We build handling axes for a large packaging-machine manufacturer, who reopens our price every year. We need a servo motor with a holding brake and an absolute encoder, to drive those axes directly or through a gearbox. Vertical axes must stay up when power fails, and no axis may need homing after a restart. It is a middle-priced product: it must not cost more than its performance earns, but a stopped line costs far more than a motor.

The motor hangs from its flange in still air at up to 40 °C. Its body meets dust and splashing water; the shaft side faces a dry space. One M23 hybrid cable brings power, brake supply and encoder data, and has to leave in whichever direction the machine allows. The machine's own earth wire needs a separate M4 terminal.

The maker is a motor works. Dedicated tools must pay back within three years, and final assembly is by hand at benches.

| Need | Target or limit |
|---|---|
| Volume | 12,000 a year |
| Flange | 98 mm square, spigot 95 j6 × 3, four 9 mm holes on 115 mm |
| Shaft end | 19 k6 × 40, smooth, M6 centre thread |
| Torque | 6.1 Nm continuous at standstill, 22 Nm peak |
| Speed on 400 V | 3,000 rpm rated; 6,000 rpm maximum, at reduced torque |
| Brake | holds 10 Nm without power, released by 24 V |
| Position | 20 bits a turn, 4,096 turns, kept without power |
| Side load | 700 N at the middle of the shaft end |
| Bearing life | 15,000 h at that load and 3,000 rpm |
| Room behind the flange | 240 mm long; from the shaft axis 100 mm up, 55 mm down, 60 mm sideways |
| Mass | 8 kg |
| Cable outlet | turns by hand through at least 270° |
| Body | dust-tight and splash-proof |

# The design

**What 98 mm has to hold**

The flange fixes the frame, so torque has to come from length and from copper. I start with a stator of 90 mm outside, 48 mm bore and 72 mm length. At 6.1 Nm the shear in the air gap is 6.1 / (2π × 0.02375² × 0.072) = 24 kPa. That is high for a motor without a fan, so the slots must be well filled and the heat needs a short way out.

A one-piece stator ring would be wound by a needle, which needs a free lane in every slot. I split the stator into twelve teeth and wind each in the open. A coil of 49 turns of 0.85 mm wire puts 27.8 mm² of copper into 50.8 mm² of room, or 55%. If the needle reached 40%, equal heat would allow only 6.2 × √(40/55) = 5.3 Nm. The teeth cost extra joints and two rings to hold them, and I accept that.

Ten poles suit twelve teeth: the winding factor is 0.933. Eight poles give 0.866, and 6.2 Nm would become 5.8. With four coils in series and an estimated 0.68 mWb a pole, the torque constant is 3 × 5 × 196 × 0.933 × 0.68 mWb / √2 = 1.32 Nm/A cold, or 1.31 with the rotor's skew. I count on 6.2 Nm warm at 5.07 A, and on 22 Nm at 21.6 A, where the iron saturates. The voltage is about 79 V per 1,000 rpm, so 3,000 rpm takes 237 V of the 400 V before the winding's own drop. Near 5,000 rpm nothing is left even without load, and the drive weakens the field.

The rotor is three packets of sheets with ten magnets each. Ten poles and twelve teeth cog every 6°, so each packet is turned 2° against the last. The magnets are N38UH, to stand peak current when hot. A glass-fibre wrap of 0.3 mm holds them and leaves a 0.5 mm gap to the stator. At 6,000 rpm a 5 g magnet pulls with 0.005 × 0.0219 × 628² = 43 N, which puts about 10 MPa into the wrap, of several hundred it bears.

**Where the bearings and the brake go**

The side load acts 20 mm in front of the mounting face. With bearings centred at 12.7 and 166.5 mm behind it, the front one carries 700 × 186.5 / 153.8 = 850 N and the rear one 150 N. A 6204, rated at 12.8 kN, lasts (12,800 / 850)³ million turns, or 19,000 h at 3,000 rpm. The thinner 6004 stays under 10,000 h.

The rear bearing could sit directly behind the winding, with the brake beyond it. The shorter span raises the front load to about 910 N and uses up nearly all the spare life. So the brake goes between rotor and rear bearing.

The brake is a bought permanent-magnet type of 10 Nm, whose working gap is only 0.25 mm. An aluminium body outgrows the steel shaft by 154 × 11e-6 × 100 = 0.17 mm when both warm by 100 K. The 6202 at the rear therefore locates the rotor, close to the brake, and the front bearing floats against a 90 N wave washer. The brake's four screws also clamp the rear bearing: the brake stands 0.25 mm off its bosses, so that even a narrow outer ring is held. Its torque then passes by friction. At 3 kN a screw that is 12,000 × 0.12 × 0.016 = 23 Nm, against 10.

The shaft is 42CrMo4. Under the front bearing, bending gives 29 MPa and peak torque 14 MPa of shear, 38 MPa combined. Its diameters follow from the shaft end and the bearings, not from strength.

**A body in four lengths**

One cast body would need a deep core, and 1° of draft over 98 mm leaves 1.7 mm a side to machine away. The middle has the same section all along, so it is an extrusion in 6063 with its screw tunnels in the profile. The front flange, rear housing and encoder cover have bosses, pockets and pads, and are die-cast in A380. Some 36,000 sets in three years give those tools a chance to pay back.

The middle is bored to 89.9 mm and shrunk over the stator. When hot it has outgrown the iron by about 0.09 mm, and almost no grip is left. I don't rely on it: two 3 × 10 mm pins lie partly in the housing and 1.2 mm deep in a tooth. At 22 Nm they share 490 N, which is 20 MPa on their flanks. Epoxy fills the slots, holds the teeth as one ring and takes heat to the wall.

Four M4 × 110 screws pull flange, middle and rear together. At 4 kN each, friction holds 4 × 4,000 × 0.15 × 0.05 = 120 Nm, against 22. Round each screw the rear joint meets in bare metal; elsewhere it leaves 0.4 mm for a 0.5 mm gasket. That limits the squeeze to 20% and carries the earth.

**One cable, and hands that can't reach**

The M23 socket is bought. It stands on the rear housing, 157 mm behind the mounting face, and turns 150° either way. Once the body is closed, nobody can reach the winding's terminals. A ring board joins the twelve coils and carries a header. The mating plug floats 0.2 mm in a moulded guard over the brake, and engages in the last 7 mm as the rear end slides on. The temperature probe does the same. Brake and encoder plugs are reached from the back, under the cover. A 1 mm steel plate lies between brake and encoder to screen the brake's field.

**Order of work**

The teeth are wound, joined, pegged between two rings, soldered to the board and tested. They drop into the hot housing, the pins go in and the resin is poured. The rotor gets its packets, magnets, wrap and front bearing, then the brake and rear bearing. The brake's gap is set with a feeler while everything lies open, and two set screws lock the hub. The rear housing is wired while empty, then takes the rotor. Then the rotor is guided between centres into the stator, because its magnets would pull it against the bore. Shield plate, encoder and cover follow.

In service, the encoder comes out from behind. The brake means opening the motor, and a burnt winding means a new stator with its housing.

**Check**

- Volume: the processes are chosen for 12,000 a year; payback and price are not costed, and must be before release.
- Flange and shaft end: met, as drawn: 98 mm square, spigot 95 j6 × 3, four 9 mm holes on 115 mm, shaft 19 k6 × 40 with M6.
- Torque: 6.2 Nm and 22 Nm by estimate, too near the limits to be called met. The peak needs a field calculation with hot magnets. The copper makes 3 × 5.07² × 1.12 = 86 W cold and about 125 W hot, and the released brake adds 18 W, so the continuous figure is to be tested in still air at 40 °C; if it falls short, the stack must grow.
- Speed: 3,000 rpm met by estimate; for 6,000 rpm the torque left must be worked out from the winding's inductance; both to be tested. At 3,000 rpm 163 V are left for the winding's drop under load. At 6,000 rpm the winding generates about 475 V. If the drive loses control of the field, 475 × √2 = 670 V reach its DC link, which runs at about 570 V. Drives for 400 V commonly stand about 800 V there, as braking lifts the link too. With 70 turns a coil, of thinner wire, it would be 960 V, and the capacitors could burst. Before release, the voltage at 6,000 rpm is measured on a sample with open leads and compared with the limit of the buyer's drives. The 49 turns need more current than 70 would, 5.07 A instead of 3.55 A at standstill, which may ask for a larger drive; the buyer must say. The stator's plug is rated for 20 A without a break, and carries 21.6 A only in short peaks.
- Brake: 10 Nm and release at 24 V by its rating, without margin. Heat weakens its magnets: if the rating is for a cold brake, a stronger one is needed. To be tested on each motor, hot.
- Position: the bought encoder gives 20 + 12 bits; whether it counts turns safely without power so near the brake's magnets is to be tested; if not, the steel plate must be thicker.
- Side load: met, 38 MPa in the shaft, or 114 with a notch factor of 3, against a fatigue limit above 250.
- Bearing life: 19,000 h of fatigue life at the front, the worse place; whether the grease lasts 15,000 h in a hot motor is to be worked out from the bearing's temperature, the grease chosen to suit, and tested.
- Room: met. 218 of 240 mm long, 90.3 of 100 mm up, 49 of 55 mm down, and 51 of 60 mm sideways over the earth screw. The cable's own plug needs room beyond that; turned sideways it passes the 60 mm, and turned to the rear, with its cable, the 240 mm; whether it may is still to be asked.
- Mass: about 6.3 kg, met by estimate; to be weighed.
- Cable outlet: met, 300° against 270°.
- Earth terminal: met, M4 on a bare 12 mm boss.
- Dust and splash: gaskets and O-rings close the body; to be tested.

The weak spots are my own trades. The shaft has no rubbing seal, only a 0.3 mm gap, which suits a dry side and nothing wetter. The shrink fit fades with heat, so the pins and the resin must be right. Torque falls away above 3,000 rpm.

design.py (build123d, millimetres) builds the pieces and their assembly, and ends with product, the parts list, where each made piece names the folder of its shop programs. Its other words: bodies: what moves as one, the first standing still; joins: how the copies of a body hold; joints: a tree, each at 0 in the pose drawn; holds_by: the pair that keeps a setting, or hand, or load; stops: copies that meet at the end of a range; cables: drawn only; order: each copy with the way it comes from, and how far; show: about six seconds of the product at work; stands: false if it is held, hung or bolted down; mounted: what a wall, door or bench holds; in_place: wound, tied or threaded where it sits; carries: the load of its use; yearly: how many are made in a year; spec: the ratings, loads, sizes and flows of such a product; drives: what moves each axis. Part 1 of 3:

FILE: design.py
"""Synchronous servo motor, 98 mm frame, with holding brake, multiturn encoder and one rotatable M23 socket.

Housings, shaft, brake and encoder are built with z along the shaft, counted back from the mounting face, and y up.
The socket is built with z up from the underside of its base, and x toward its mouth.
"""

import functools
import math

from build123d import *


# Standard faces: B5 flange, hole circle 115 for M8, spigot 95 j6, shaft end 19 k6 x 40 with a DIN 332 M6 centre hole
FRAME, FLANGE_T, FLANGE_R = 98, 9, 10
HALF = FRAME / 2
SPIGOT_D, SPIGOT_H = 95, 3
MOUNT_PCD, MOUNT_D = 115, 9
SHAFT_END_D, SHAFT_END_L = 19, 40

# Stations along the motor
HOUSING_END, EAR_END, STEP_AT, NECK_END = 107, 112.5, 175.5, 183
COVER_FLANGE_END, BOX_END, BODY_L = 188, 210, 218
GASKET_T, GASKET_GAP, GASKET_BORE = 0.5, 0.4, 88.6  # as cut, and as squeezed
STOP_R, STOP_FROM, STOP_TO = 48.3, 24, 37  # round each tie screw the housings meet in bare metal, through the gasket
REAR_FACE, COVER_FACE = HOUSING_END + GASKET_GAP, NECK_END + GASKET_GAP
STOCK, CAST_R = 0.5, 0.8  # left on cast faces that are machined; in cast inside corners

# Outer sections, a quarter each, as corners (x, y, radius) from the side band to the top flat
TOP_CORNER = (29, HALF, 3)
HOUSING_QUARTER = [(HALF, 17.5, 1.5), (48.1, 18.7, 0.8), (45.9, 30.2, 1.5), (34.8, 34.4, 1.5), TOP_CORNER]
REAR_ROWS = [
    (REAR_FACE - STOCK, [(HALF, 17.6, 1.5), (40, 21, 1.5), TOP_CORNER]),
    (145, [(48.1, 17.2, 1.5), (39, 20.4, 1.5), (28.5, 48.6, 3)]),
    (NECK_END + STOCK, [(46, 16.8, 1.5), (38, 19.8, 1.5), (28, 48.2, 3)]),
]
EAR_ROWS = [  # the seat of a tie screw, where the rib ends
    (REAR_FACE - STOCK, [(48.4, 17, 0), (45.9, 30.2, 1.5), (33.5, 34.9, 0), (39.5, 18, 0)]),
    (EAR_END, [(48.2, 17, 0), (45.7, 30, 1.5), (33.5, 34.6, 0), (39.5, 18, 0)]),
]
NECK_CROWN, NECK_R = 43.6, 70  # the arch behind the step
NECK_QUARTER = [(46, 16.8, 1.5), (38, 19.8, 1.5), (32.4, 35.7, 1.5), (0, 51.6, NECK_R)]
BOX_ROWS = [  # the roof-shaped box of the cover
    (COVER_FLANGE_END - 1, [(37.4, 17, 0), (36, 22.3, 1.5), (0, 35.6, 22)]),
    (BOX_END + 1, [(36.6, 16, 0), (35.2, 22, 1.5), (0, 35.1, 22)]),
]
BAND_ROWS = [  # the side band of the cover, which bulges and then wraps round the back
    (COVER_FACE - 2 * STOCK, [(46.3, 0, 700), (46, 16.8, 1.5), (36, 20.5, 2)]),
    (196, [(46, 0, 95), (43.4, 16.7, 1.5), (33.5, 20.2, 2)]),
    (BOX_END - 0.5, [(44.5, 0, 62), (40.5, 16.5, 1.5), (31, 19.6, 2)]),
    (BODY_L + 0.5, [(29.5, 0, 55), (25.7, 15, 1.5), (19, 16.8, 2)]),
]
DOME_R, BOX_DOME_R = 165, 330

# Screws
TIE_AT, TIE_HOLE, TIE_L = (42.8, 25.3), 4.5, 110
COVER_SCREW_AT = (28, 33)
M3_HOLE, M4_HOLE = 3.4, 4.5

# Stator: 12 teeth
TEETH, STATOR_D, STATOR_BORE = 12, 90, 48
SHEET, STACK_AT, STACK_L = 0.5, 29, 72
LAYERS = round(STACK_L / SHEET)
STACK_MID, STACK_END = STACK_AT + STACK_L / 2, STACK_AT + STACK_L
TOOTH_PITCH, FIRST_TOOTH = 360 / TEETH, 105
TOOTH_W, SHOE_X, YOKE_X, SHOE_ANGLE = 8, 25.9, 39, 11
SHOE_TIP = (25, 4.9)
TONGUE_R, TONGUE_W, TONGUE_H = 42.7, 2.8, 1.1
ROUND_KEY_D, ROUND_KEY_L, ROUND_KEY_R, ROUND_KEY_ANGLES = 3, 10, 45.3, (15, 195)  # each tooth's back has a notch, for the winder's clamp and for a key
CAP_PEG_X, CAP_PEG_D, RING_PEG_R, RING_PEG_D = 39.6, 1.5, 42.1, 1.8
PEG_PLAY = 0.15
SADDLE_H, SADDLE_R, CAP_INNER_H, CAP_OUTER_H, CAP_OUTER_R, CAP_OUTER_W = 4, 1.5, 7, 11.5, 40.9, 16
LINER_T, LINER_R, LINER_OVER, LINER_LIP, FLAP_END_R = 0.25, 0.3, 2.5, 0.9, 25.3  # it stands out past the stack and the shoe, and its flap wraps the coil
COIL_GAP = 0.6  # a coil has 49 turns of 0.85 wire, which fill two thirds of its room
TAIL_AT, TAIL_D = (37.5, 3), 1.2  # each end of the wire is stripped, and wears a ferrule
RING_ID, RING_OD, RING_T, RING_PEG_L = 82.2, 87.4, 2, 4
BOARD_AT, BOARD_T, BOARD_ID, BOARD_OD = STACK_END + CAP_OUTER_H, 1.6, 51, 82
TAIL_HOLE, PIN_HOLE, TAB_W, TAB_TOP = 1.4, 1.6, 14.4, 43.3  # the board's tab carries the header
SENSOR_ANGLE, SENSOR_R, SENSOR_D, SENSOR_AT = 120, 39.5, 3, 108
POTTING_OD, POTTING_AT, POTTING_END = 83.2, STACK_AT - CAP_OUTER_H, BOARD_AT + 4
# The housing is bored so much under the stator. At full heat (housing 120 C, iron 130 C) it has outgrown the iron by 0.092, and little grip is left:
# two round keys carry the torque (490 N at 22 N m, 20 MPa on their flanks), and the resin in the slots holds the teeth as one ring
SHRINK, LEDGE_D = 0.1, 89
RELIEF_DEEP, RELIEF_L = 0.5, 2.6  # at the ledge, for the edge of the first lamination

# Rotor: 10 poles in three packets, turned against each other by a third of the cogging period
POLES, PACKETS, SKEW = 10, 3, 2
PACKET_L = STACK_L / PACKETS
ROTOR_SEAT_D, ROTOR_PRESS = 25, 0.04
MAGNET_X, MAGNET_W, MAGNET_L, MAGNET_OD, WRAP_OD = 20.5, 11.4, PACKET_L - 0.4, 46.4, 47
NIB_H, VENT_R, VENT_D = 0.8, 16.5, 3
BALANCE_D, BALANCE_T, BALANCE_EDGE, BALANCE_PRESS = 45, 4, 0.5, 0.06  # brass loses 0.02 of its fit when hot
BALANCE_BORE = ROTOR_SEAT_D + ROTOR_PRESS - BALANCE_PRESS

# Bearings (bore, outside, width, inner ring), shoulder ring, circlip and key
FRONT_BEARING, REAR_BEARING = (20, 47, 14, 28.6), (15, 35, 11, 21.4)
SEAT_OVER = 0.01  # k5 journals, H6 bores
NOSE_AT, WAVE_AT, WAVE_H = 1, 3.5, 2.2  # nothing that stands still comes nearer to the shaft's shoulder than the nose; the wave washer is 3.9 high when free
FRONT_BEARING_AT, REAR_BEARING_AT = WAVE_AT + WAVE_H, 161
REAR_BEARING_END = REAR_BEARING_AT + REAR_BEARING[2]
SHOULDER_D, SHOULDER_EDGE, SHOULDER_PRESS = 27, 0.4, 0.04  # a hub is drawn against this ring, which bears through the inner ring on the collar
SHOULDER_BORE = FRONT_BEARING[0] + SEAT_OVER - SHOULDER_PRESS
CIRCLIP_15 = dict(t=1, lug=3.6, back=2.2, hole=1.7, wide=3.4, groove=14.3, gap=3.3)  # DIN 471
SHIM_D, SHIM_T = 21, 0.5  # DIN 988, picked so that the circlip leaves the rear inner ring no play
CIRCLIP_AT = REAR_BEARING_END + SHIM_T
KEY_W, KEY_L, KEY_AT, KEY_DEEP = 6, 14, 116.5, 3.5  # DIN 6885 A
COLLAR_D, SHAFT_BACK = 28, 176.5
TAPER_D, TAPER_TIP, TAPER_L = 9, 6.5, 7.5  # the encoder's 1:3 cone

# Inside of the front flange
SHAFT_GAP_D, REGISTER_END, HUB_END, WEB_AT, WEB_END = SHOULDER_D + 0.6, 14, 20.5, 7, 10.5
REGISTER_PLAY = 0.03
O_RING_CORD, O_RING_AT, O_GROOVE_W, O_GROOVE_D = 1.5, 11.5, 2, 87.6
FLANGE_RIBS, RIB_T, RIB_END = 8, 3, 13.5
FLANGE_POCKET_END = 5.5
FLANGE_POCKETS = [  # cored into a quarter of the mounting face, between spigot, rim and screw bosses
    [(46.6, 13.2, 0.8), (46.6, 21.6, 1), (43.3, 21.6, 1)],
    [(46.6, 29, 1), (46.6, 33.6, 1), (34.8, 33.6, 1), (38.7, 29, 1)],
    [(33.6, 34.8, 1), (33.6, 46.6, 1), (13.2, 46.6, 0.8), (24.2, 42.5, 10)],
]

# Inside of the rear housing and the cover
BRAKE_BACK, BOSS_AT, WALL_AT, WALL_END = 159, 168, 171, 175
BEARING_NIP = 0.25  # the brake stands so far off the bosses, so that its screws clamp even the narrowest outer ring (0.12 under)
BRAKE_SEAT = BRAKE_BACK + BEARING_NIP
PILOT_H, PILOT_W, PILOT_R = 3.5, 4.5, 42.6
PILOT_SPREAD = 15  # the upper ribs run under the socket's screws, and keep their holes blind
PILOT_ANGLES = [0, 180] + [upright + side * PILOT_SPREAD for upright in (90, 270) for side in (-1, 1)]
ROOM_ROWS = [
    (REAR_FACE - PILOT_H - STOCK, [(45.9, 15, 2.5), (37.8, 19, 4), (26.9, 45.9, 2.5)]),
    (WALL_AT, [(43.3, 13.9, 2.5), (35.2, 17.8, 4), (25.9, 44.2, 2.5)]),
]
POCKET_D, POCKET_LOBES = 76, [(85.4, 29), (64.6, 58.6), (48.6, 72.6)]
LIP_BORE, REAR_HUB_D = 29, 44
BRAKE_SCREW_R, PLATE_SCREW_R = 28, 23
WINDOW_Y, WINDOW = 32.5, (19, 8)
EARTH_AT, OUTER_EARTH_Z, OUTER_EARTH_X, EARTH_BOSS_D = (32.5, -7), 169.5, -47.8, 12  # the outer seat stands proud, so that a lug lies flat
BOX_ROOM_ROWS = [(NECK_END - 2, [(33.6, 20.2, 3), (0, 32.8, 19)]), (BOX_END, [(32.2, 19.2, 3), (0, 31.7, 19)])]
BAND_ROOM_ROWS = [
    (NECK_END - 2, [(42.9, 13.8, 2), (31, 18, 3)]),
    (196, [(41.2, 13.3, 2), (30, 17.2, 3)]),
    (BOX_END - 2, [(38.4, 12.8, 2), (28, 16.4, 3)]),
    (BODY_L - 2, [(26.5, 11.8, 2), (19, 14.2, 3)]),
]
COVER_WALL, COVER_PILOT_H, COVER_PILOT_ANGLE = 2.8, 2.5, 50
PLATE_T, PLATE_HOLE, PLATE_CORNER = 1, 17, 4.5

# Brake and encoder
BRAKE_D, BRAKE_L, BRAKE_BORE, BRAKE_GAP = 73, 30, 33, 0.25
BRAKE_FACE = BRAKE_BACK - BRAKE_L
INNER_POLE_D, OUTER_POLE_ID, BRAKE_BASE_T, BRAKE_MAGNET_T, BRAKE_BACK_T = 44, 63, 8, 2.5, 4
ARMATURE_D, ARMATURE_ID, ARMATURE_T, BRAKE_SPRING_T = 69, 38, 4.5, 0.25
HUB_D, HUB_T, HUB_BOSS_D, HUB_BOSS_L, RIVET_R = 58, 5, 32, 10, 24.5
ARMATURE_AT = BRAKE_FACE - BRAKE_GAP - ARMATURE_T
HUB_AT = ARMATURE_AT - BRAKE_SPRING_T - HUB_T
SET_SCREW_Z, SET_SCREW_L, SET_SCREW_ANGLES = HUB_AT - HUB_BOSS_L / 2, 6, (210, 330)  # they lock the hub where it gives the gap
BRAKE_MAGNETS, BRAKE_LEAD_X, BRAKE_LEAD_Z = 12, 1.2, 143
BRAKE_PLUG_W, BRAKE_PLUG_AT, BRAKE_SOCKET_END = 5.5, 168, 174  # the brake's socket stands in the lower window
ENCODER_D, ENCODER_AT, ENCODER_END, ENCODER_SCREW_AT, TETHER_T = 37.5, 179.5, 205, 202, 0.2
TETHER_ID, TETHER_OD, TETHER_R, TETHER_W, TETHER_LIFT = 29, 34, 17.5, 8, 1.5  # its ring stands clear of plate and body, and gives along the shaft
PLUG_Y, PLUG_AT, PLUG_L, PLUG_H, PLUG_PITCH = 22.5, 193, 9, 4, 1.5
PLUGS = {"Encoder plug": (2.5, PLUG_Y, 8), "Sensor plug": (-5.5, PLUG_Y, 4.5)}  # middle and width

# Leads
POWER_LEAD_D, BRAKE_LEAD_D, SIGNAL_LEAD_D = 1.7, 1.2, 0.9
TWIST_TOP, SERVICE_LOOP = 17, 8  # the leads twist in the socket's neck below this height; the bow in the encoder's leads

# The plugs of winding and sensor, which mate as the rear end is closed, and the guard that holds them
LINK_Y, LINK_H, LINK_WALL, LINK_PLAY = 41.3, 4.6, 0.9, 0.2  # a plug floats by its play, and a lead-in finds it
STATOR_PLUG_W, PROBE_PLUG_W, PHASE_PITCH, PHASE_PIN_D = 14, 4.5, 5, 1.4  # the stator's plug passes the M23 socket's neck
PHASE_X = {"U": -PHASE_PITCH, "V": 0, "W": PHASE_PITCH}
SHROUD_AT, SHROUD_END, LINK_AT, LINK_END, LATCH_H = 117.5, 125.5, 118.5, 133.5, 0.6
GUARD_AT, GUARD_FRAME_T, GUARD_WALL, GUARD_R, GUARD_W, GUARD_DRAFT = 129, 3, 1.4, 37.35, 49, 0.6
GUARD_NOTCH_AT, GUARD_NOTCH_W = 147, 18
GUARD_SCREW_R, GUARD_SCREW_ANGLES, GUARD_HOLE, GUARD_PILOT, GUARD_BOSS_W, GUARD_BOSS_L = 35, (60, 120), 3.3, 2.6, 6.2, 10

# M23 socket
PAD_Z, PAD_TOP, PAD_W, PAD_HOLE, PAD_SCREWS = 157, 50.6, 28.5, 16, 22.6
BASE_W, BASE_T, NECK_D, NECK_H = 28, 4.5, 24, 10
JOURNAL_D, JOURNAL_TOP, SOCKET_BORE, LUG_H = 21, 16, 16, 1.5
MOUTH_H, MOUTH_AT, MOUTH_END, MOUTH_BORE = 25.5, 23.3, 39.8, 18.6
ELBOW_ROWS = [  # x, half width, bottom, top, corner radius
    (-14, 5.5, 14, 35.5, 4), (-12.3, 9.6, 11.3, 37.6, 4), (-8, 13.4, 10.1, 38.9, 3.6), (-3, 14, 10.1, 39.3, 3.5), (3, 14, 10.1, 39.3, 3.5),
    (9, 14, 9.3, 39.3, 4), (15, 13.8, 8.2, 38.9, 6), (19, 13.5, 8.6, 38.6, 8.7), (21.3, 13.2, 10.2, 38.5, 11.2), (MOUTH_AT, 12.9, 12.6, 38.4, 12.7),
]
SEAM = [(5, 0, 0), (5, 32.3, 9.5), (-15, 34.6, 0), (-15, 0, 0)]  # between barrel and hood
SEAM_W = 0.3  # filled by the hood's seal, as squeezed
HOOD_SCREW_AT, HOOD_SCREW_SEAT = (-5.2, 10.6), 36.6
NECK_LUG_X, NECK_LUG = 6.6, (3.2, 24.6, 2.5)
SOCKET_GASKET_D = 25.2  # it lies in a recess, and the base's rim meets the pad in bare metal
SWIVEL = 150
SLEEVE_AT, INSERT_AT, WELL_AT, INSERT_END = 18, 13, 30, 39
CONTACT_AT, CRIMP_END, CONTACT_END, EARTH_LEADS = 17, 20, 37, 1.5  # each crimp lies 4 deep in its chamber, each pin 2 deep in a well; earth mates first
POWER_PIN_R, POWER_PIN_ANGLES = 6, {"PE": 9, "W": 63, "V": 117, "U": 171}  # 6 of air and 10 of creepage between two phases
POWER_WELL_D, BRAKE_WELL_D, DATA_WELL_D, BOND_W, BOND_T = 3.9, 2.6, 5.6, 1.6, 0.4
BRAKE_PINS = [(5.4, -4.2), (-5.4, -4.2)]
DATA_DROP, DATA_PITCH = 2.5, 2
DATA_PINS = [(y * DATA_PITCH / 2, z * DATA_PITCH / 2 - DATA_DROP) for y in (1, -1) for z in (1, -1)]
LABEL, LABEL_T, LABEL_AT = (60, 28), 0.2, 58


def polar(r, angle):
    return r * math.cos(math.radians(angle)), r * math.sin(math.radians(angle))


def corners_of(x, y):
    return [(x, y), (-x, y), (-x, -y), (x, -y)]


def fourfold(quarter):
    """The corners of a whole outline, from those of its first quarter."""
    half = quarter + [(-x, y, r) for x, y, r in reversed(quarter) if x]
    return half + [(x, -y, r) for x, y, r in reversed(half) if y]


def rounded(corners, plane=Plane.XY):
    """A face through corners (x, y) or (x, y, radius)."""
    spots, runs = [Vector(c[0], c[1]) for c in corners], []
    for k, spot in enumerate(spots):
        r = corners[k][2] if len(corners[k]) > 2 else 0
        back, on = (spots[k - 1] - spot).normalized(), (spots[(k + 1) % len(spots)] - spot).normalized()
        half = math.radians(back.get_angle(on)) / 2
        reach = r / math.tan(half)
        runs.append((spot + back * reach, spot + (back + on).normalized() * (r / math.sin(half) - r), spot + on * reach) if r else (spot,))
    edges = []
    for run, following in zip(runs, runs[1:] + runs[:1]):
        edges += [Edge.make_three_point_arc(*run)] if len(run) > 1 else []
        edges.append(Edge.make_line(run[-1], following[0]))
    return plane * Face(Wire(edges))


def sections(rows):
    return [rounded(fourfold(quarter), Plane.XY.offset(z)) for z, quarter in rows]


def half_section(corners):
    """The face that is revolved about z, through corners (r, z) or (r, z, radius)."""
    return rounded(corners, Plane.XZ)


def ring_section(inner_d, outer_d, start, end):
    return half_section([(inner_d / 2, start), (outer_d / 2, start), (outer_d / 2, end), (inner_d / 2, end)])


def edges_at(part, z, slack=0.01):
    return [e for e in part.edges() if abs(e.bounding_box().min.Z - z) < slack and abs(e.bounding_box().max.Z - z) < slack]


def sharp_edges(part, inside):
    """The edges in which two faces meet in an inside corner, or those of the outside corners."""
    sides = {}
    for face in part.faces():
        for edge in face.edges():
            sides.setdefault(edge, []).append(face.normal_at(edge @ 0.5))
    return [edge for edge, normals in sides.items() if normals[0].cross(normals[-1]).dot(edge % 0.5) * (-1 if inside else 1) > 0.3]


UP = (Align.CENTER, Align.CENTER, Align.MIN)
DOWN = (Align.CENTER, Align.CENTER, Align.MAX)
MOUNT_HOLES = [polar(MOUNT_PCD / 2, 45 + 90 * k) for k in range(4)]
TIE_HOLES = corners_of(*TIE_AT)
COVER_HOLES = corners_of(*COVER_SCREW_AT)
BRAKE_HOLES = [polar(BRAKE_SCREW_R, 45 + 90 * k) for k in range(4)]
PLATE_HOLES = [polar(PLATE_SCREW_R, 90 * k) for k in range(4)]
PAD_HOLES = corners_of(PAD_SCREWS / 2, PAD_SCREWS / 2)
GUARD_HOLES = [polar(GUARD_SCREW_R, angle) for angle in GUARD_SCREW_ANGLES]
POWER_PINS = {name: polar(POWER_PIN_R, angle) for name, angle in POWER_PIN_ANGLES.items()}
ROUND_KEYS = [(*polar(ROUND_KEY_R, angle), STACK_END - ROUND_KEY_L) for angle in ROUND_KEY_ANGLES]
TO_SENSOR = Rot(0, 0, SENSOR_ANGLE - 90)
TOOTH_ANGLES = [FIRST_TOOTH + TOOTH_PITCH * k for k in range(TEETH)]
PAD_PLANE = Plane(origin=(0, PAD_TOP, PAD_Z), x_dir=(0, 0, 1), z_dir=(0, 1, 0))
EARTH_PLANE = Plane(origin=(OUTER_EARTH_X, 0, OUTER_EARTH_Z), x_dir=(0, 0, 1), z_dir=(-1, 0, 0))


# ---- Housings

REGISTER_R = (STATOR_D - SHRINK - REGISTER_PLAY) / 2
FRONT_SEAT_R, REAR_SEAT_R = (FRONT_BEARING[1] + SEAT_OVER) / 2, (REAR_BEARING[1] + SEAT_OVER) / 2
FLANGE_FRONT = [(SPIGOT_D / 2 - 0.5, -SPIGOT_H), (SPIGOT_D / 2, 0.5 - SPIGOT_H), (SPIGOT_D / 2, 0)]
FLANGE_REGISTER = [(REGISTER_R - 0.5, REGISTER_END), (REGISTER_R, REGISTER_END - 0.5), (REGISTER_R, FLANGE_T)]
FLANGE_BORE = [(FRONT_SEAT_R + 0.5, HUB_END), (FRONT_SEAT_R, HUB_END - 0.8), (FRONT_SEAT_R, WAVE_AT), (SHAFT_GAP_D / 2, WAVE_AT), (SHAFT_GAP_D / 2, NOSE_AT - 1.5)]


@functools.cache
def flange_casting():
    front, back = -SPIGOT_H - STOCK, FLANGE_T + STOCK
    with BuildPart() as casting:
        with BuildSketch(Plane.XY.offset(back)):
            RectangleRounded(FRAME, FRAME, FLANGE_R)
        extrude(amount=-FLANGE_T - 2 * STOCK, taper=1.5)
        Cylinder(STATOR_D / 2, 4 * FLANGE_T, mode=Mode.SUBTRACT)
        revolve(half_section([  # web, spigot, register and bearing hub
            (0, NOSE_AT - STOCK), (27, NOSE_AT - STOCK), (27.4, WEB_AT, 1.5), (44.3, WEB_AT, 1.2), (44.8, front), (47.9, front), (48.1, 0), (48.1, back), (45.6, back),
            (45.4, REGISTER_END + STOCK), (41.9, REGISTER_END + STOCK), (41.6, WEB_END, 1), (27.1, WEB_END, 1.5), (26.5, HUB_END + STOCK),
            (23.25, HUB_END + STOCK), (22.55, WAVE_AT + STOCK, 0.8), (0, WAVE_AT + STOCK)]), Axis.Z)
        with BuildSketch(Plane.XY.offset(WEB_END - 1)):
            with PolarLocations(34.2, FLANGE_RIBS, 180 / FLANGE_RIBS):
                Rectangle(18, RIB_T + 0.3)
        extrude(amount=RIB_END - WEB_END + 1, taper=3)
        fillet(casting.edges(Select.NEW), CAST_R)
        with BuildSketch(Plane.XY.offset(-STOCK)):
            for pocket in FLANGE_POCKETS:
                add(rounded(pocket))
            mirror(about=Plane.XZ)
            mirror(about=Plane.YZ)
        extrude(amount=FLANGE_POCKET_END + STOCK, taper=3.5, mode=Mode.SUBTRACT)
        with Locations(*[(x, y, -STOCK) for x, y in MOUNT_HOLES]):
            Cone(MOUNT_D / 2 - 0.9, MOUNT_D / 2 - 0.35, FLANGE_T + 2 * STOCK, align=UP, mode=Mode.SUBTRACT)
        with Locations(*[(x, y, -STOCK) for x, y in TIE_HOLES]):
            Cone(1.6, 1.25, FLANGE_POCKET_END + STOCK, align=UP, mode=Mode.SUBTRACT)
    return casting.part


def make_front_flange():
    with BuildPart() as flange:
        add(flange_casting())
        revolve(half_section([(30, -SPIGOT_H), *FLANGE_FRONT, (FRAME, 0), (FRAME, -10), (30, -10)]), Axis.Z, mode=Mode.SUBTRACT)
        revolve(half_section([(35, REGISTER_END), *FLANGE_REGISTER, (FRAME, FLANGE_T), (FRAME, 30), (35, 30)]), Axis.Z, mode=Mode.SUBTRACT)
        revolve(half_section([(30, HUB_END), *FLANGE_BORE, (0, NOSE_AT - 1.5), (0, 30), (30, 30)]), Axis.Z, mode=Mode.SUBTRACT)
        with Locations((0, 0, NOSE_AT)):
            Cylinder(30, SPIGOT_H, align=DOWN, mode=Mode.SUBTRACT)
        revolve(ring_section(O_GROOVE_D, FRAME, O_RING_AT - O_GROOVE_W / 2, O_RING_AT + O_GROOVE_W / 2), Axis.Z, mode=Mode.SUBTRACT)
        with Locations(*MOUNT_HOLES):
            Hole(MOUNT_D / 2)
        with Locations(*TIE_HOLES):
            Hole(2)  # M4
    return flange.part


BORE_R = (STATOR_D - SHRINK) / 2
STATOR_LEAD_IN = [(BORE_R + 0.4, HOUSING_END), (BORE_R, HOUSING_END - 1)]
LEDGE_RELIEF = [(BORE_R, STACK_AT + RELIEF_L), (BORE_R + RELIEF_DEEP, STACK_AT + RELIEF_L / 2), (BORE_R + RELIEF_DEEP, STACK_AT), (LEDGE_D / 2, STACK_AT)]
FLANGE_SEAT = [(LEDGE_D / 2, POTTING_AT), (BORE_R, REGISTER_END + 1.5), (BORE_R, FLANGE_T + 1), (BORE_R + 0.35, FLANGE_T)]


STOP_SECTORS = [(STOP_FROM, STOP_TO), (180 - STOP_TO, 180 - STOP_FROM), (180 + STOP_FROM, 180 + STOP_TO), (360 - STOP_TO, 360 - STOP_FROM)]


def stop_faces(play=0):
    turn = math.degrees(play / STOP_R)
    return [rounded([polar(STOP_R - play, start - turn), polar(FRAME, start - turn), polar(FRAME, end + turn), polar(STOP_R - play, end + turn)]) for start, end in STOP_SECTORS]


def make_stator_housing():
    with BuildPart() as housing:
        extrude(rounded(fourfold(HOUSING_QUARTER), Plane.XY.offset(FLANGE_T)), amount=REAR_FACE - FLANGE_T, dir=(0, 0, 1))
        with BuildSketch(Plane.XY.offset(HOUSING_END)):  # the gasket's land
            Circle(0.75 * FRAME)
            add(stop_faces(), mode=Mode.SUBTRACT)
        extrude(amount=GASKET_GAP, mode=Mode.SUBTRACT)
        revolve(half_section([(0, HOUSING_END), *STATOR_LEAD_IN, *LEDGE_RELIEF, *FLANGE_SEAT, (0, FLANGE_T)]), Axis.Z, mode=Mode.SUBTRACT)
        with Locations(*[(x, y, STACK_MID) for x, y in TIE_HOLES]):
            Cylinder(TIE_HOLE / 2, 2 * HOUSING_END, mode=Mode.SUBTRACT)
        with Locations(*ROUND_KEYS):
            Cylinder(ROUND_KEY_D / 2, HOUSING_END, align=UP, mode=Mode.SUBTRACT)
    return housing.part


def pilot_places(r):
    return Locations(*[Rot(0, 0, angle) * Pos(r, 0) for angle in PILOT_ANGLES])


@functools.cache
def rear_skin():
    end = NECK_END + STOCK
    with BuildPart() as step:  # all that lies over the arch of the neck
        revolve(half_section([(NECK_R + 20, STEP_AT - 0.5), (NECK_R + 0.2, STEP_AT, 2.5), (NECK_R - 0.1, end + 1), (NECK_R + 20, end + 1)]).rotate(Axis.Z, 50), Axis.Z, 80)
    with BuildPart() as skin:
        loft(sections(REAR_ROWS))
        for turn in (0, 180):
            add(Rot(0, 0, turn) * Pos(0, NECK_CROWN - NECK_R) * step.part, mode=Mode.SUBTRACT)
        cut = [f for f in skin.faces() if f.geom_type in (GeomType.CONE, GeomType.TORUS)]
        fillet([e for f in cut for e in f.edges() if sum(e in g.edges() for g in cut) == 1 and e.center().Z < end - 0.1], 1.4)
        for x, y in corners_of(1, 1):
            loft([rounded([(x * u, y * v, r) for u, v, r in ear], Plane.XY.offset(z)) for z, ear in EAR_ROWS], ruled=True)
        with BuildSketch(PAD_PLANE.offset(STOCK)):
            RectangleRounded(PAD_W, PAD_W, 3)
        extrude(amount=-4, taper=-3)
        with BuildSketch(EARTH_PLANE.offset(STOCK)):
            Circle(EARTH_BOSS_D / 2)
        extrude(amount=-3, taper=-5)
        fillet([e for e in sharp_edges(skin.part, inside=True) if e.center().Y > HALF - 2 or abs(e.center().Y) < EARTH_BOSS_D], CAST_R)
        with BuildSketch(Plane.XY.offset(REAR_FACE)):  # six pilots that centre it in the stator housing
            with pilot_places(PILOT_R):
                Rectangle(6, PILOT_W + 1)
            Circle(REGISTER_R + STOCK + 0.1, mode=Mode.INTERSECT)
        extrude(amount=-PILOT_H - STOCK, taper=2)
    return skin.part


@functools.cache
def rear_room():
    """The room for the brake, less the bearing hub, its bosses and its ribs."""
    top = BRAKE_SEAT - STOCK
    with BuildPart() as room:
        loft(sections(ROOM_ROWS), ruled=True)
        fillet(edges_at(room, WALL_AT), 1.5)
        with BuildSketch(Plane.XY.offset(REAR_FACE - 2 * STOCK)):  # sunk between the pilots, where the lathe can't face it
            Circle(REGISTER_R + 0.7)
            with pilot_places(REGISTER_R):
                Rectangle(10, PILOT_W + 1.4, mode=Mode.SUBTRACT)
        extrude(amount=2 * STOCK + 0.3)
        with BuildSketch(Plane.XY.offset(ROOM_ROWS[0][0])):  # the ribs that end in the pilots
            with pilot_places(PILOT_R + 6):
                RectangleRounded(12, PILOT_W - 1, 0.8)
        extrude(amount=WALL_AT - ROOM_ROWS[0][0], taper=-1, mode=Mode.SUBTRACT)
        revolve(half_section([(REAR_SEAT_R - 0.25, top), (REAR_HUB_D / 2 - 0.3, top), (REAR_HUB_D / 2 + 0.2, WALL_AT + 1), (0, WALL_AT + 1),
                              (0, WALL_AT), (REAR_SEAT_R - 0.8, WALL_AT)]), Axis.Z, mode=Mode.SUBTRACT)
        with BuildSketch(Plane.XY.offset(WALL_AT + 0.5)):
            with PolarLocations(32, 4, 45):
                Rectangle(26, RIB_T + 0.6)
        extrude(amount=-9, taper=3, mode=Mode.SUBTRACT)
        with Locations(*[(x, y, top) for x, y in BRAKE_HOLES]):
            Cone(4.2, 4.8, WALL_AT - top + 0.5, align=UP, mode=Mode.SUBTRACT)
        with Locations(*[(x, y, BOSS_AT) for x, y in PLATE_HOLES]):
            Cone(3.3, 3.5, 3.5, align=UP, mode=Mode.SUBTRACT)
        with Locations((*EARTH_AT, BOSS_AT)):
            Cone(4, 4.2, 3.5, align=UP, mode=Mode.SUBTRACT)
        with BuildSketch(Plane.XY.offset(WALL_AT + 0.5)):  # metal for the outer earth screw
            with Locations((-42, 0)):
                SlotOverall(16, 8.6)
        extrude(amount=-6, taper=3, mode=Mode.SUBTRACT)
        fillet([e for e in sharp_edges(room.part, inside=False) if e.center().Z > EAR_END], CAST_R)
    return room.part


def rear_pocket():
    """The room behind the bearing wall, with the holes that are cored from that side."""
    end = NECK_END + STOCK
    with BuildPart() as pocket:
        revolve(half_section([(0, WALL_END), (POCKET_D / 2 - 0.75, WALL_END, 1), (POCKET_D / 2 - 0.3, end), (0, end)]), Axis.Z)
        for lobe in POCKET_LOBES:
            with BuildSketch(Plane.XY.offset(end)):
                RectangleRounded(*lobe, 3)
            extrude(amount=WALL_END - end, taper=3.5)
        with BuildSketch(Plane.XY.offset(WALL_END + 1)):  # windows: above for the leads, below for the brake's socket
            with Locations((0, WINDOW_Y), (0, -WINDOW_Y)):
                SlotOverall(*WINDOW)
        extrude(amount=WALL_AT - WALL_END - 1.5, taper=4)
        with Locations(*[(x, y, WALL_END) for x, y in BRAKE_HOLES]):
            Cone(1.45, 2.05, 11, align=DOWN)
        with Locations(*[(x, y, end) for x, y in COVER_HOLES]):
            Cone(1.25, 1.4, 7, align=DOWN)
    return pocket.part


def pad_pins():
    with BuildPart() as pins:
        with Locations(PAD_PLANE.offset(STOCK)):
            Cone(PAD_HOLE / 2 - 0.4, PAD_HOLE / 2 + 0.2, 9.5, align=DOWN)
            with Locations(*PAD_HOLES):
                Cone(1.25, 1.4, 7, align=DOWN)
    return pins.part


def tie_pins():
    with BuildPart() as pins:
        with Locations(*[(x, y, REAR_FACE - STOCK) for x, y in TIE_HOLES]):
            Cone(TIE_HOLE / 2 + 0.15, TIE_HOLE / 2 - 0.1, EAR_END - REAR_FACE + STOCK, align=UP)
    return pins.part


REAR_PILOT = [(REGISTER_R - 0.6, REAR_FACE - PILOT_H), (REGISTER_R, REAR_FACE - PILOT_H + 0.6), (REGISTER_R, REAR_FACE)]
REAR_BORE = [(REAR_SEAT_R + 0.5, BRAKE_SEAT), (REAR_SEAT_R, BRAKE_SEAT + 0.5), (REAR_SEAT_R, REAR_BEARING_END), (LIP_BORE / 2, REAR_BEARING_END), (LIP_BORE / 2, WALL_END + 1)]
BRAKE_SEAT_R, POCKET_DEEP = 33.5, 3
COVER_TAP, EARTH_TAP, PAD_TAP = 6.5, 8.2, 6  # depths of the blind threads


def make_rear_housing():
    with BuildPart() as housing:
        add(rear_skin())
        for steel in (rear_room(), rear_pocket(), pad_pins(), tie_pins()):
            add(steel, mode=Mode.SUBTRACT)
        revolve(half_section([(30, REAR_FACE - PILOT_H), *REAR_PILOT, (FRAME, REAR_FACE), (FRAME, 90), (30, 90)]), Axis.Z, mode=Mode.SUBTRACT)
        revolve(half_section([(BRAKE_SEAT_R, BRAKE_SEAT), *REAR_BORE, (0, WALL_END + 1), (0, BRAKE_SEAT - 2), (BRAKE_SEAT_R, BRAKE_SEAT - 2)]), Axis.Z, mode=Mode.SUBTRACT)
        with Locations((0, 0, NECK_END)):
            Box(FRAME, FRAME, 2, align=UP, mode=Mode.SUBTRACT)
            Cylinder(POCKET_D / 2, POCKET_DEEP, align=DOWN, mode=Mode.SUBTRACT)
            with Locations(*COVER_HOLES):
                Cylinder(1.5, COVER_TAP + 1, align=DOWN, mode=Mode.SUBTRACT)  # M3
        with Locations((0, 0, WALL_END)):
            with Locations(*BRAKE_HOLES):
                Cylinder(M4_HOLE / 2, WALL_END - BRAKE_SEAT, align=DOWN, mode=Mode.SUBTRACT)
            with Locations(*PLATE_HOLES):
                Cylinder(1.5, WALL_END - BOSS_AT, align=DOWN, mode=Mode.SUBTRACT)  # M3
            with Locations(*GUARD_HOLES):
                Cylinder(GUARD_HOLE / 2, WALL_END - WALL_AT, align=DOWN, mode=Mode.SUBTRACT)
            with Locations(EARTH_AT):
                Cylinder(2, WALL_END - BOSS_AT, align=DOWN, mode=Mode.SUBTRACT)  # M4
        with Locations(PAD_PLANE):
            Box(2 * PAD_W, 2 * PAD_W, 2, align=UP, mode=Mode.SUBTRACT)
            with Locations(*PAD_HOLES):
                Cylinder(1.5, PAD_TAP + 1, align=DOWN, mode=Mode.SUBTRACT)  # M3
        with Locations(EARTH_PLANE):
            Cylinder(EARTH_BOSS_D / 2 + 1, 4, align=UP, mode=Mode.SUBTRACT)
            Cylinder(2, EARTH_TAP + 1.3, align=DOWN, mode=Mode.SUBTRACT)  # M4
    return housing.part


def cover_body(box_rows, band_rows, wall=0):
    """Box and band of the cover; with a wall, the room inside them."""
    with BuildPart() as box:
        loft(sections(box_rows), ruled=True)
        with Locations((0, 0, BOX_END - wall - BOX_DOME_R)):
            Cylinder(BOX_DOME_R, FRAME, rotation=(90, 0, 0), mode=Mode.INTERSECT)
        fillet(box.faces().sort_by(Axis.Z)[-1].edges(), 1.4)
    with BuildPart() as band:
        loft(sections(band_rows[:3]))
        loft(sections(band_rows[2:]), ruled=True)
        with Locations((0, 0, BODY_L - wall - DOME_R)):
            Sphere(DOME_R, rotation=(90, 0, 0), mode=Mode.INTERSECT)
        fillet(band.faces().filter_by(GeomType.SPHERE)[0].edges(), 1)
        add(box.part)
    return band.part


COVER_PILOT_R = POCKET_D / 2 - 0.05
COVER_PILOT = [(COVER_PILOT_R - 0.5, COVER_FACE - COVER_PILOT_H), (COVER_PILOT_R, COVER_FACE - COVER_PILOT_H + 0.5), (COVER_PILOT_R, COVER_FACE)]


def cover_skin():
    face, rim = BAND_ROWS[0][0], [(39, 17, 0), *NECK_QUARTER[2:]]
    with BuildPart() as skin:
        loft(sections([(face, rim), (COVER_FLANGE_END, [(x and x - 0.15, y - 0.15, r) for x, y, r in rim])]), ruled=True)
        fillet(edges_at(skin, COVER_FLANGE_END), 1)
        add(cover_body(BOX_ROWS, BAND_ROWS))
        fillet([e for e in sharp_edges(skin.part, inside=True) if e.center().Z > COVER_FACE + 1], CAST_R)
        for turn in (90, 270):  # two pilots
            revolve(half_section([(35.2, face), (35.4, COVER_FACE - COVER_PILOT_H - STOCK), (38.3, COVER_FACE - COVER_PILOT_H - STOCK), (38.5, face)])
                    .rotate(Axis.Z, turn - COVER_PILOT_ANGLE / 2), Axis.Z, COVER_PILOT_ANGLE)
    return skin.part


def cover_room():
    return cover_body(BOX_ROOM_ROWS, BAND_ROOM_ROWS, COVER_WALL)


def cover_pins():
    face = BAND_ROWS[0][0]
    with BuildPart() as pins:
        with Locations(*[(x, y, face) for x, y in COVER_HOLES]):
            Cone(M3_HOLE / 2 + 0.3, M3_HOLE / 2, COVER_FLANGE_END - face, align=UP)
    return pins.part


def make_encoder_cover():
    with BuildPart() as cover:
        add(cover_skin())
        for steel in (cover_room(), cover_pins()):
            add(steel, mode=Mode.SUBTRACT)
        revolve(half_section([(30, COVER_FACE - COVER_PILOT_H), *COVER_PILOT, (FRAME, COVER_FACE), (FRAME, 170), (30, 170)]), Axis.Z, mode=Mode.SUBTRACT)
    return cover.part


def make_housing_gasket():
    with BuildPart() as gasket:
        with BuildSketch():
            add(rounded(fourfold(HOUSING_QUARTER)))
            Circle(GASKET_BORE / 2, mode=Mode.SUBTRACT)
            with pilot_places(STATOR_D / 2 - 4.8):
                RectangleRounded(10, PILOT_W + 3, 0.5, mode=Mode.SUBTRACT)
            add(stop_faces(play=0.4), mode=Mode.SUBTRACT)  # the seal runs inside the screws and their stops
            with Locations(*TIE_HOLES):
                Circle(TIE_HOLE / 2, mode=Mode.SUBTRACT)
        extrude(amount=GASKET_T)
    return gasket.part


def make_cover_gasket():
    with BuildPart() as gasket:
        with BuildSketch():
            add(rounded(fourfold(NECK_QUARTER)))
            Circle(POCKET_D / 2 + 0.1, mode=Mode.SUBTRACT)
            RectangleRounded(*POCKET_LOBES[0], 3, mode=Mode.SUBTRACT)
            for x, y in COVER_HOLES:
                with Locations((x * 1.06, y * 1.06)):
                    SlotCenterToCenter(0.12 * math.hypot(x, y), M3_HOLE, rotation=math.degrees(math.atan2(y, x)), mode=Mode.SUBTRACT)
        extrude(amount=GASKET_T)
    return gasket.part


def make_rating_plate():
    with BuildPart() as plate:
        with BuildSketch():
            RectangleRounded(*LABEL, 2)
        extrude(amount=LABEL_T)
    return plate.part


# ---- Stator

@functools.cache
def tooth_outline():
    half = TOOTH_PITCH / 2
    side = [(YOKE_X / math.cos(math.radians(half)), 0), (TONGUE_R - TONGUE_W / 2, 0), (TONGUE_R, TONGUE_H), (TONGUE_R + TONGUE_W / 2, 0), (STATOR_D / 2, 0)]
    tongue, groove = ([Vector(p).rotate(Axis.Z, turn) for p in side] for turn in (half, -half))
    flank = [polar(STATOR_BORE / 2, SHOE_ANGLE), SHOE_TIP, (SHOE_X, TOOTH_W / 2), (YOKE_X, TOOTH_W / 2)]
    with BuildSketch() as outline:
        with BuildLine():
            upper = Polyline(*flank, *tongue)
            lower = Polyline(*[(x, -y) for x, y in flank], *groove)
            ThreePointArc(upper @ 0, (STATOR_BORE / 2, 0), lower @ 0)
            ThreePointArc(upper @ 1, (STATOR_D / 2, 0), lower @ 1)
        make_face()
        with Locations((ROUND_KEY_R, 0)):
            Circle(ROUND_KEY_D / 2, mode=Mode.SUBTRACT)
    return outline.sketch


def make_tooth_lamination():
    with BuildPart() as lamination:
        extrude(tooth_outline(), amount=SHEET, dir=(0, 0, 1))
        with Locations((CAP_PEG_X, 0)):
            Hole(CAP_PEG_D / 2)
        with Locations((RING_PEG_R, 0)):
            Hole(RING_PEG_D / 2)
    return lamination.part


def make_end_cap():
    nose = STATOR_BORE / 2 + 0.2
    with BuildPart() as cap:
        with BuildSketch(Plane.YZ.offset(SHOE_X - 0.5)):  # the saddle that the wire is laid over
            add(rounded([(-TOOTH_W / 2, 0), (TOOTH_W / 2, 0), (TOOTH_W / 2, SADDLE_H, SADDLE_R), (-TOOTH_W / 2, SADDLE_H, SADDLE_R)]))
        extrude(amount=YOKE_X - SHOE_X + 1)
        with BuildSketch():
            Polygon((nose - 1, -SHOE_TIP[1]), (SHOE_TIP[0], -SHOE_TIP[1]), (SHOE_X, -TOOTH_W / 2), (SHOE_X, TOOTH_W / 2), SHOE_TIP, (nose - 1, SHOE_TIP[1]), align=None)
            Circle(nose, mode=Mode.SUBTRACT)
        extrude(amount=CAP_INNER_H, taper=1)
        with BuildSketch():
            Circle(CAP_OUTER_R)
            with Locations((YOKE_X + 5, 0)):
                Rectangle(10, CAP_OUTER_W, mode=Mode.INTERSECT)
        extrude(amount=CAP_OUTER_H, taper=0.6)
        with BuildSketch(Plane.YZ.offset(YOKE_X - 1)):  # slots for the ends of the wire
            with Locations(*[(y, SADDLE_H + 1) for y in (TAIL_AT[1], -TAIL_AT[1])]):
                Polygon((-0.7, 0), (0.7, 0), (1, CAP_OUTER_H), (-1, CAP_OUTER_H), align=None)
        extrude(amount=5, mode=Mode.SUBTRACT)
        with Locations((CAP_PEG_X, 0)):
            Cone(CAP_PEG_D / 2 - 0.25, (CAP_PEG_D - PEG_PLAY) / 2, 2, align=DOWN)
            Cylinder((CAP_PEG_D - PEG_PLAY) / 2, 1, align=UP)
    return cap.part


SHOE_ROOT = Vector(SHOE_X, TOOTH_W / 2)
LINER_PATH = [  # its outer face: over the shoe, along tooth and yoke, and back along the middle of the slot, where it meets its neighbour
    Vector(SHOE_TIP) + (Vector(SHOE_TIP) - SHOE_ROOT).normalized() * LINER_LIP, SHOE_ROOT, Vector(YOKE_X, TOOTH_W / 2),
    Vector(YOKE_X, YOKE_X * math.tan(math.radians(TOOTH_PITCH / 2))), Vector(polar(FLAP_END_R, TOOTH_PITCH / 2)),
]
LINER_L = STACK_L + 2 * LINER_OVER


def liner_inside():
    """The corners of the liner's face toward the coil."""
    lifts = [(b - a).normalized().rotate(Axis.Z, 90) for a, b in zip(LINER_PATH, LINER_PATH[1:])]
    return [p + (a + b) * (LINER_T / (1 + a.dot(b))) for p, a, b in zip(LINER_PATH, lifts[:1] + lifts, lifts + lifts[-1:])]


def bent(path, radius):
    return [(p.X, p.Y, radius * (0 < k < len(path) - 1)) for k, p in enumerate(path)]


def make_slot_liner():
    with BuildPart() as liner:  # the creased flap stands open while the coil is wound, and closes as the teeth are pushed together
        extrude(rounded(bent(LINER_PATH, LINER_R + LINER_T) + bent(liner_inside(), LINER_R)[::-1]), amount=LINER_L / 2, both=True)
    return liner.part


COIL_X = (SHOE_X + LINER_T, YOKE_X - 2 * LINER_T)
COIL_EYE = (TOOTH_W + 2 * LINER_T, STACK_L + 2 * SADDLE_H, SADDLE_R + LINER_T)


def coil_body(start, end):
    """The wound bundle, which fills its half of each slot, with the two ends of its wire."""
    build = end * math.tan(math.radians(TOOTH_PITCH / 2)) - COIL_GAP / 2 - COIL_EYE[0] / 2
    with BuildPart() as body:
        with BuildSketch(Plane.YZ.offset(end)):
            RectangleRounded(COIL_EYE[0] + 2 * build, COIL_EYE[1] + 2 * build, COIL_EYE[2] + build)
        extrude(amount=start - end, taper=TOOTH_PITCH / 2)
        with Locations(*[(TAIL_AT[0], y, STACK_L / 2 + 5) for y in (TAIL_AT[1], -TAIL_AT[1])]):
            Cylinder(TAIL_D / 2, CAP_OUTER_H + BOARD_T - 4.2, align=UP)
    return body.part


def make_coil():
    with BuildPart() as coil:
        add(coil_body(*COIL_X))
        with BuildSketch(Plane.YZ):
            RectangleRounded(*COIL_EYE)
        extrude(amount=STATOR_D / 2, mode=Mode.SUBTRACT)
    return coil.part


def wound_tooth():
    outside, inside = bent(LINER_PATH, LINER_R + LINER_T), liner_inside()
    flap_at = inside[-1] + (inside[-2] - inside[-1]) * ((SHOE_X - inside[-1].X) / (inside[-2].X - inside[-1].X))
    wrapped = [(SHOE_ROOT.X, SHOE_ROOT.Y), outside[0], *[(p.X, p.Y) for p in (inside[0], inside[0] + (SHOE_ROOT - LINER_PATH[0]) * 0.85, flap_at, inside[-1])], outside[-1], outside[-2]]
    shoe = [(STATOR_BORE / 2 - 1, SHOE_TIP[1]), SHOE_TIP, (SHOE_X, TOOTH_W / 2)]
    with BuildPart() as tooth:
        extrude(tooth_outline(), amount=STACK_L / 2, both=True)
        for half, length in ((wrapped, LINER_L), (shoe, STACK_L + 2 * CAP_INNER_H)):
            extrude(rounded(half + [(x, -y, *r) for x, y, *r in reversed(half)]), amount=length / 2, both=True)
        with BuildSketch():
            Circle(CAP_OUTER_R + 0.08)  # with the stub of the cap's gate
            with Locations((YOKE_X + 5, 0)):
                Rectangle(10, CAP_OUTER_W, mode=Mode.INTERSECT)
        extrude(amount=STACK_L / 2 + CAP_OUTER_H, both=True)
        add(coil_body(SHOE_X - 0.1, YOKE_X))
    return tooth.part


def make_potting():
    """Vacuum-cast in the housing, between a mandrel of the stator's bore, whose foot forms the front, and a ring that forms the rear.
    It fills the slots and the teeth's notches, bonds to the housing from end to end, and covers the board with its joints."""
    lip, rim = HUB_END + 0.7, STATOR_LEAD_IN[1][1]
    with BuildPart() as potting:
        revolve(half_section([(27.8, POTTING_AT), (LEDGE_D / 2, POTTING_AT), (LEDGE_D / 2, STACK_AT), (BORE_R, STACK_AT), (BORE_R, rim), (POTTING_OD / 2, rim),
                              (POTTING_OD / 2, POTTING_END), (STATOR_BORE / 2, POTTING_END), (STATOR_BORE / 2, lip), (27.4, lip)]), Axis.Z)
        with BuildSketch(Plane.XY.offset(rim)):  # round the board's tab
            Circle(GASKET_BORE / 2 - 0.2)
            with Locations((0, LINK_Y)):
                Rectangle(TAB_W + 2, 10, mode=Mode.INTERSECT)
        extrude(amount=POTTING_END - rim)
        with BuildSketch(Plane.XY.offset(STACK_END + RING_T)):  # room for the rear housing's pilots
            with pilot_places(PILOT_R + 2):
                Rectangle(5.6, PILOT_W + 0.5)
        extrude(amount=rim - STACK_END - RING_T, mode=Mode.SUBTRACT)
        add([Rot(0, 0, angle) * Pos(0, 0, STACK_MID) * wound_tooth() for angle in TOOTH_ANGLES], mode=Mode.SUBTRACT)
        for start in (STACK_AT - RING_T, STACK_END):
            revolve(ring_section(RING_ID, RING_OD, start, start + RING_T), Axis.Z, mode=Mode.SUBTRACT)
        extrude(Pos(0, 0, BOARD_AT) * board_outline(), amount=BOARD_T, dir=(0, 0, 1), mode=Mode.SUBTRACT)
        with Locations(*ROUND_KEYS):  # it fills the keys' grooves behind them
            Cylinder(ROUND_KEY_D / 2, rim - STACK_END + ROUND_KEY_L, align=UP)
            Cylinder(ROUND_KEY_D / 2, ROUND_KEY_L, align=UP, mode=Mode.SUBTRACT)
        add([make_stator_header(), TO_SENSOR * make_winding_sensor()], mode=Mode.SUBTRACT)
    return potting.part


def make_retaining_ring():
    with BuildPart() as ring:
        revolve(half_section([(RING_ID / 2, 0), (RING_OD / 2, 0), (RING_OD / 2 - 0.1, RING_T, 0.4), (RING_ID / 2 + 0.1, RING_T, 0.4)]), Axis.Z)
        with PolarLocations(RING_PEG_R, TEETH, FIRST_TOOTH):
            Cylinder((RING_PEG_D - PEG_PLAY) / 2, RING_PEG_L - 1.5, align=DOWN)
            with Locations((0, 0, 1.5 - RING_PEG_L)):
                Cone(RING_PEG_D / 2 - 0.3, (RING_PEG_D - PEG_PLAY) / 2, 1.5, align=DOWN)
    return ring.part


TAILS = [[tuple(Vector(TAIL_AT[0], side * TAIL_AT[1]).rotate(Axis.Z, angle))[:2] for side in (-1, 1)] for angle in TOOTH_ANGLES]  # start and end of each coil
PHASE_PINS = {phase: (x, LINK_Y) for phase, x in PHASE_X.items()}


@functools.cache
def board_outline():
    with BuildSketch() as outline:
        Circle(BOARD_OD / 2)
        with Locations((0, TAB_TOP)):
            RectangleRounded(TAB_W, 8, 1, align=(Align.CENTER, Align.MAX))
        fillet(outline.vertices().filter_by_position(Axis.Y, BOARD_OD / 2 - 1, BOARD_OD / 2), 1)
        Circle(BOARD_ID / 2, mode=Mode.SUBTRACT)
        with PolarLocations(SENSOR_R + 2, 1, SENSOR_ANGLE):
            SlotCenterToCenter(4, SENSOR_D + 0.4, mode=Mode.SUBTRACT)
    return outline.sketch

def make_link_board():
    with BuildPart() as board:
        extrude(board_outline(), amount=BOARD_T, dir=(0, 0, 1))
        with Locations(*[tail for pair in TAILS for tail in pair]):
            Hole(TAIL_HOLE / 2)
        with Locations(*PHASE_PINS.values()):
            Hole(PIN_HOLE / 2)
    return board.part


# ---- Bought: keyed plugs and their sockets

def plug_section(x, y, width, height, z):
    left, right, low, high = x - width / 2, x + width / 2, y - height / 2, y + height / 2
    return rounded([(left, low), (right, low), (right, high - 1), (right - 1, high), (left, high)], Plane.XY.offset(z))


def make_plug(x, y, width, start):
    with BuildPart() as plug:
        extrude(plug_section(x, y, width, PLUG_H, start), amount=PLUG_L, dir=(0, 0, 1))
    return plug.part


def shroud(width):
    with BuildPart() as socket:
        with Locations((0, LINK_Y, POTTING_END)):
            Box(width + 0.2 + 2 * LINK_WALL, LINK_H + 0.2 + 2 * LINK_WALL, SHROUD_END - POTTING_END, align=UP)
        extrude(plug_section(0, LINK_Y, width + 0.2, LINK_H + 0.2, SHROUD_AT), amount=SHROUD_END - SHROUD_AT, dir=(0, 0, 1), mode=Mode.SUBTRACT)
        chamfer(socket.faces().sort_by(Axis.Z)[-1].inner_wires()[0].edges(), 0.6)
    return socket.part


def make_stator_header():
    with BuildPart() as header:
        add(shroud(STATOR_PLUG_W))
        with Locations((0, LINK_Y, BOARD_AT + BOARD_T)):
            Box(STATOR_PLUG_W, 3.6, POTTING_END - BOARD_AT - BOARD_T, align=UP)
        with Locations(*[(x, y, BOARD_AT - 0.8) for x, y in PHASE_PINS.values()]):
            Cylinder(PHASE_PIN_D / 2, SHROUD_END - BOARD_AT - 1.2, align=UP)
    return header.part


def make_winding_sensor():
    with BuildPart() as sensor:  # a probe between two coil heads, with its socket
        add(shroud(PROBE_PLUG_W))
        with Locations((0, SENSOR_R, SENSOR_AT)):
            Cylinder(SENSOR_D / 2, POTTING_END - SENSOR_AT, align=UP)
    return sensor.part


def make_link_plug(width, pins=()):
    top, back = LINK_Y + LINK_H / 2, GUARD_AT + GUARD_FRAME_T
    with BuildPart() as plug:  # it snaps into the guard's frame, between its latch and its collar
        extrude(plug_section(0, LINK_Y, width, LINK_H, LINK_AT), amount=LINK_END - LINK_AT, dir=(0, 0, 1))
        chamfer(edges_at(plug, LINK_AT), 0.4)
        for corners in ([(top, SHROUD_END + 0.5), (top + LATCH_H, GUARD_AT - 0.6), (top + LATCH_H, GUARD_AT - 0.05), (top, GUARD_AT - 0.05)],
                        [(top, back), (top + LATCH_H + 0.1, back), (top + LATCH_H + 0.1, LINK_END), (top, LINK_END)]):
            extrude(rounded(corners, Plane.YZ), amount=width / 4, both=True)
        for x in pins:
            with Locations((x, LINK_Y, LINK_AT)):
                Cylinder(PHASE_PIN_D / 2, SHROUD_END - LINK_AT, align=UP, mode=Mode.SUBTRACT)
    return plug.part


# ---- Rotor

END_R, FRONT_R, SEAT_R, REAR_R = (SHAFT_END_D + SEAT_OVER) / 2, (FRONT_BEARING[0] + SEAT_OVER) / 2, (ROTOR_SEAT_D + ROTOR_PRESS) / 2, (REAR_BEARING[0] + SEAT_OVER) / 2
COLLAR_AT, COLLAR_END, SEAT_END = FRONT_BEARING_AT + FRONT_BEARING[2], STACK_AT - BALANCE_T, STACK_END + BALANCE_T + 1
HUB_SEAT_AT, HUB_SEAT_END = HUB_AT - HUB_BOSS_L - 1.5, HUB_AT + HUB_T + 2  # the hub has room to slide either way
SHAFT_FRONT = [(END_R - 0.8, -SHAFT_END_L), (END_R, 0.8 - SHAFT_END_L), (END_R, 0), (FRONT_R, 0.5), (FRONT_R, COLLAR_AT),
               (COLLAR_D / 2 - 0.5, COLLAR_AT), (COLLAR_D / 2, COLLAR_AT + 0.5)]
SHAFT_REAR = [(REAR_R - 0.5, SHAFT_BACK), (REAR_R, SHAFT_BACK - 0.5), (REAR_R, REAR_BEARING_AT), (FRONT_R - 0.6, REAR_BEARING_AT), (FRONT_R - 0.3, REAR_BEARING_AT - 0.3),
              (FRONT_R - 0.3, HUB_SEAT_END + 1), (FRONT_R, HUB_SEAT_END), (FRONT_R, HUB_SEAT_AT), (SEAT_R - 0.4, HUB_SEAT_AT), (SEAT_R, SEAT_END), (SEAT_R, COLLAR_END), (COLLAR_D / 2, COLLAR_END)]
CIRCLIP_GROOVE = (CIRCLIP_AT - 0.1, CIRCLIP_AT + CIRCLIP_15["t"])  # the clip bears on its rear flank
CENTRE_D, CENTRE_TAP, CENTRE_DRILL, ENCODER_TAP, ENCODER_DRILL = 9.6, 16, 21, 17, 20
KEY_PLANE = Plane(origin=(0, FRONT_BEARING[0] / 2 - KEY_DEEP, KEY_AT), x_dir=(0, 0, 1), z_dir=(0, 1, 0))
TAPER_BORE = [(TAPER_D / 2, SHAFT_BACK), (TAPER_TIP / 2, SHAFT_BACK - TAPER_L), (TAPER_TIP / 2, SHAFT_BACK - TAPER_L - 1)]


def make_shaft():
    mouth = -SHAFT_END_L
    with BuildPart() as shaft:
        revolve(half_section([(0, mouth + CENTRE_DRILL), (3, mouth + CENTRE_DRILL), (3, mouth + (CENTRE_D / 2 - 3) * math.sqrt(3)), (CENTRE_D / 2, mouth),  # M6
                              *SHAFT_FRONT, *reversed(SHAFT_REAR), *TAPER_BORE,
                              (2, TAPER_BORE[-1][1]), (2, SHAFT_BACK - ENCODER_DRILL), (0, SHAFT_BACK - ENCODER_DRILL)]), Axis.Z)  # M4
        with Locations((0, 0, SHAFT_BACK)):
            Cone(0, CENTRE_D / 2, CENTRE_D / 2 * math.sqrt(3), align=DOWN, mode=Mode.SUBTRACT)
        revolve(ring_section(CIRCLIP_15["groove"], COLLAR_D, *CIRCLIP_GROOVE), Axis.Z, mode=Mode.SUBTRACT)
        with BuildSketch(KEY_PLANE):
            SlotOverall(KEY_L, KEY_W)
        extrude(amount=KEY_W, mode=Mode.SUBTRACT)
    return shaft.part


def make_rotor_lamination():
    flat = MAGNET_W / 2 + 0.05
    pole = [(MAGNET_X + NIB_H, -flat - 0.1), (MAGNET_X, -flat), (MAGNET_X, flat), (MAGNET_X + NIB_H, flat + 0.1)]  # a seat between two nibs
    with BuildPart() as lamination:
        with BuildSketch():
            Polygon(*[Vector(p).rotate(Axis.Z, 360 * k / POLES) for k in range(POLES) for p in pole], align=None)
            Circle(ROTOR_SEAT_D / 2, mode=Mode.SUBTRACT)
            with PolarLocations(VENT_R, POLES // 2):
                Circle(VENT_D / 2, mode=Mode.SUBTRACT)
        extrude(amount=SHEET)
    return lamination.part


def make_magnet():
    with BuildPart() as magnet:
        with BuildSketch():
            Circle(MAGNET_OD / 2)
            with Locations((MAGNET_X + 5, 0)):
                Rectangle(10, MAGNET_W, mode=Mode.INTERSECT)
        extrude(amount=MAGNET_L)
    return magnet.part


def make_magnet_wrap():
    with BuildPart() as wrap:
        revolve(ring_section(MAGNET_OD, WRAP_OD, 0, STACK_L), Axis.Z)
    return wrap.part


def pressed_ring(bore, outside, length, edge):
    with BuildPart() as ring:
        revolve(ring_section(bore, outside, 0, length), Axis.Z)
        chamfer(ring.edges().filter_by(GeomType.CIRCLE), edge)
    return ring.part
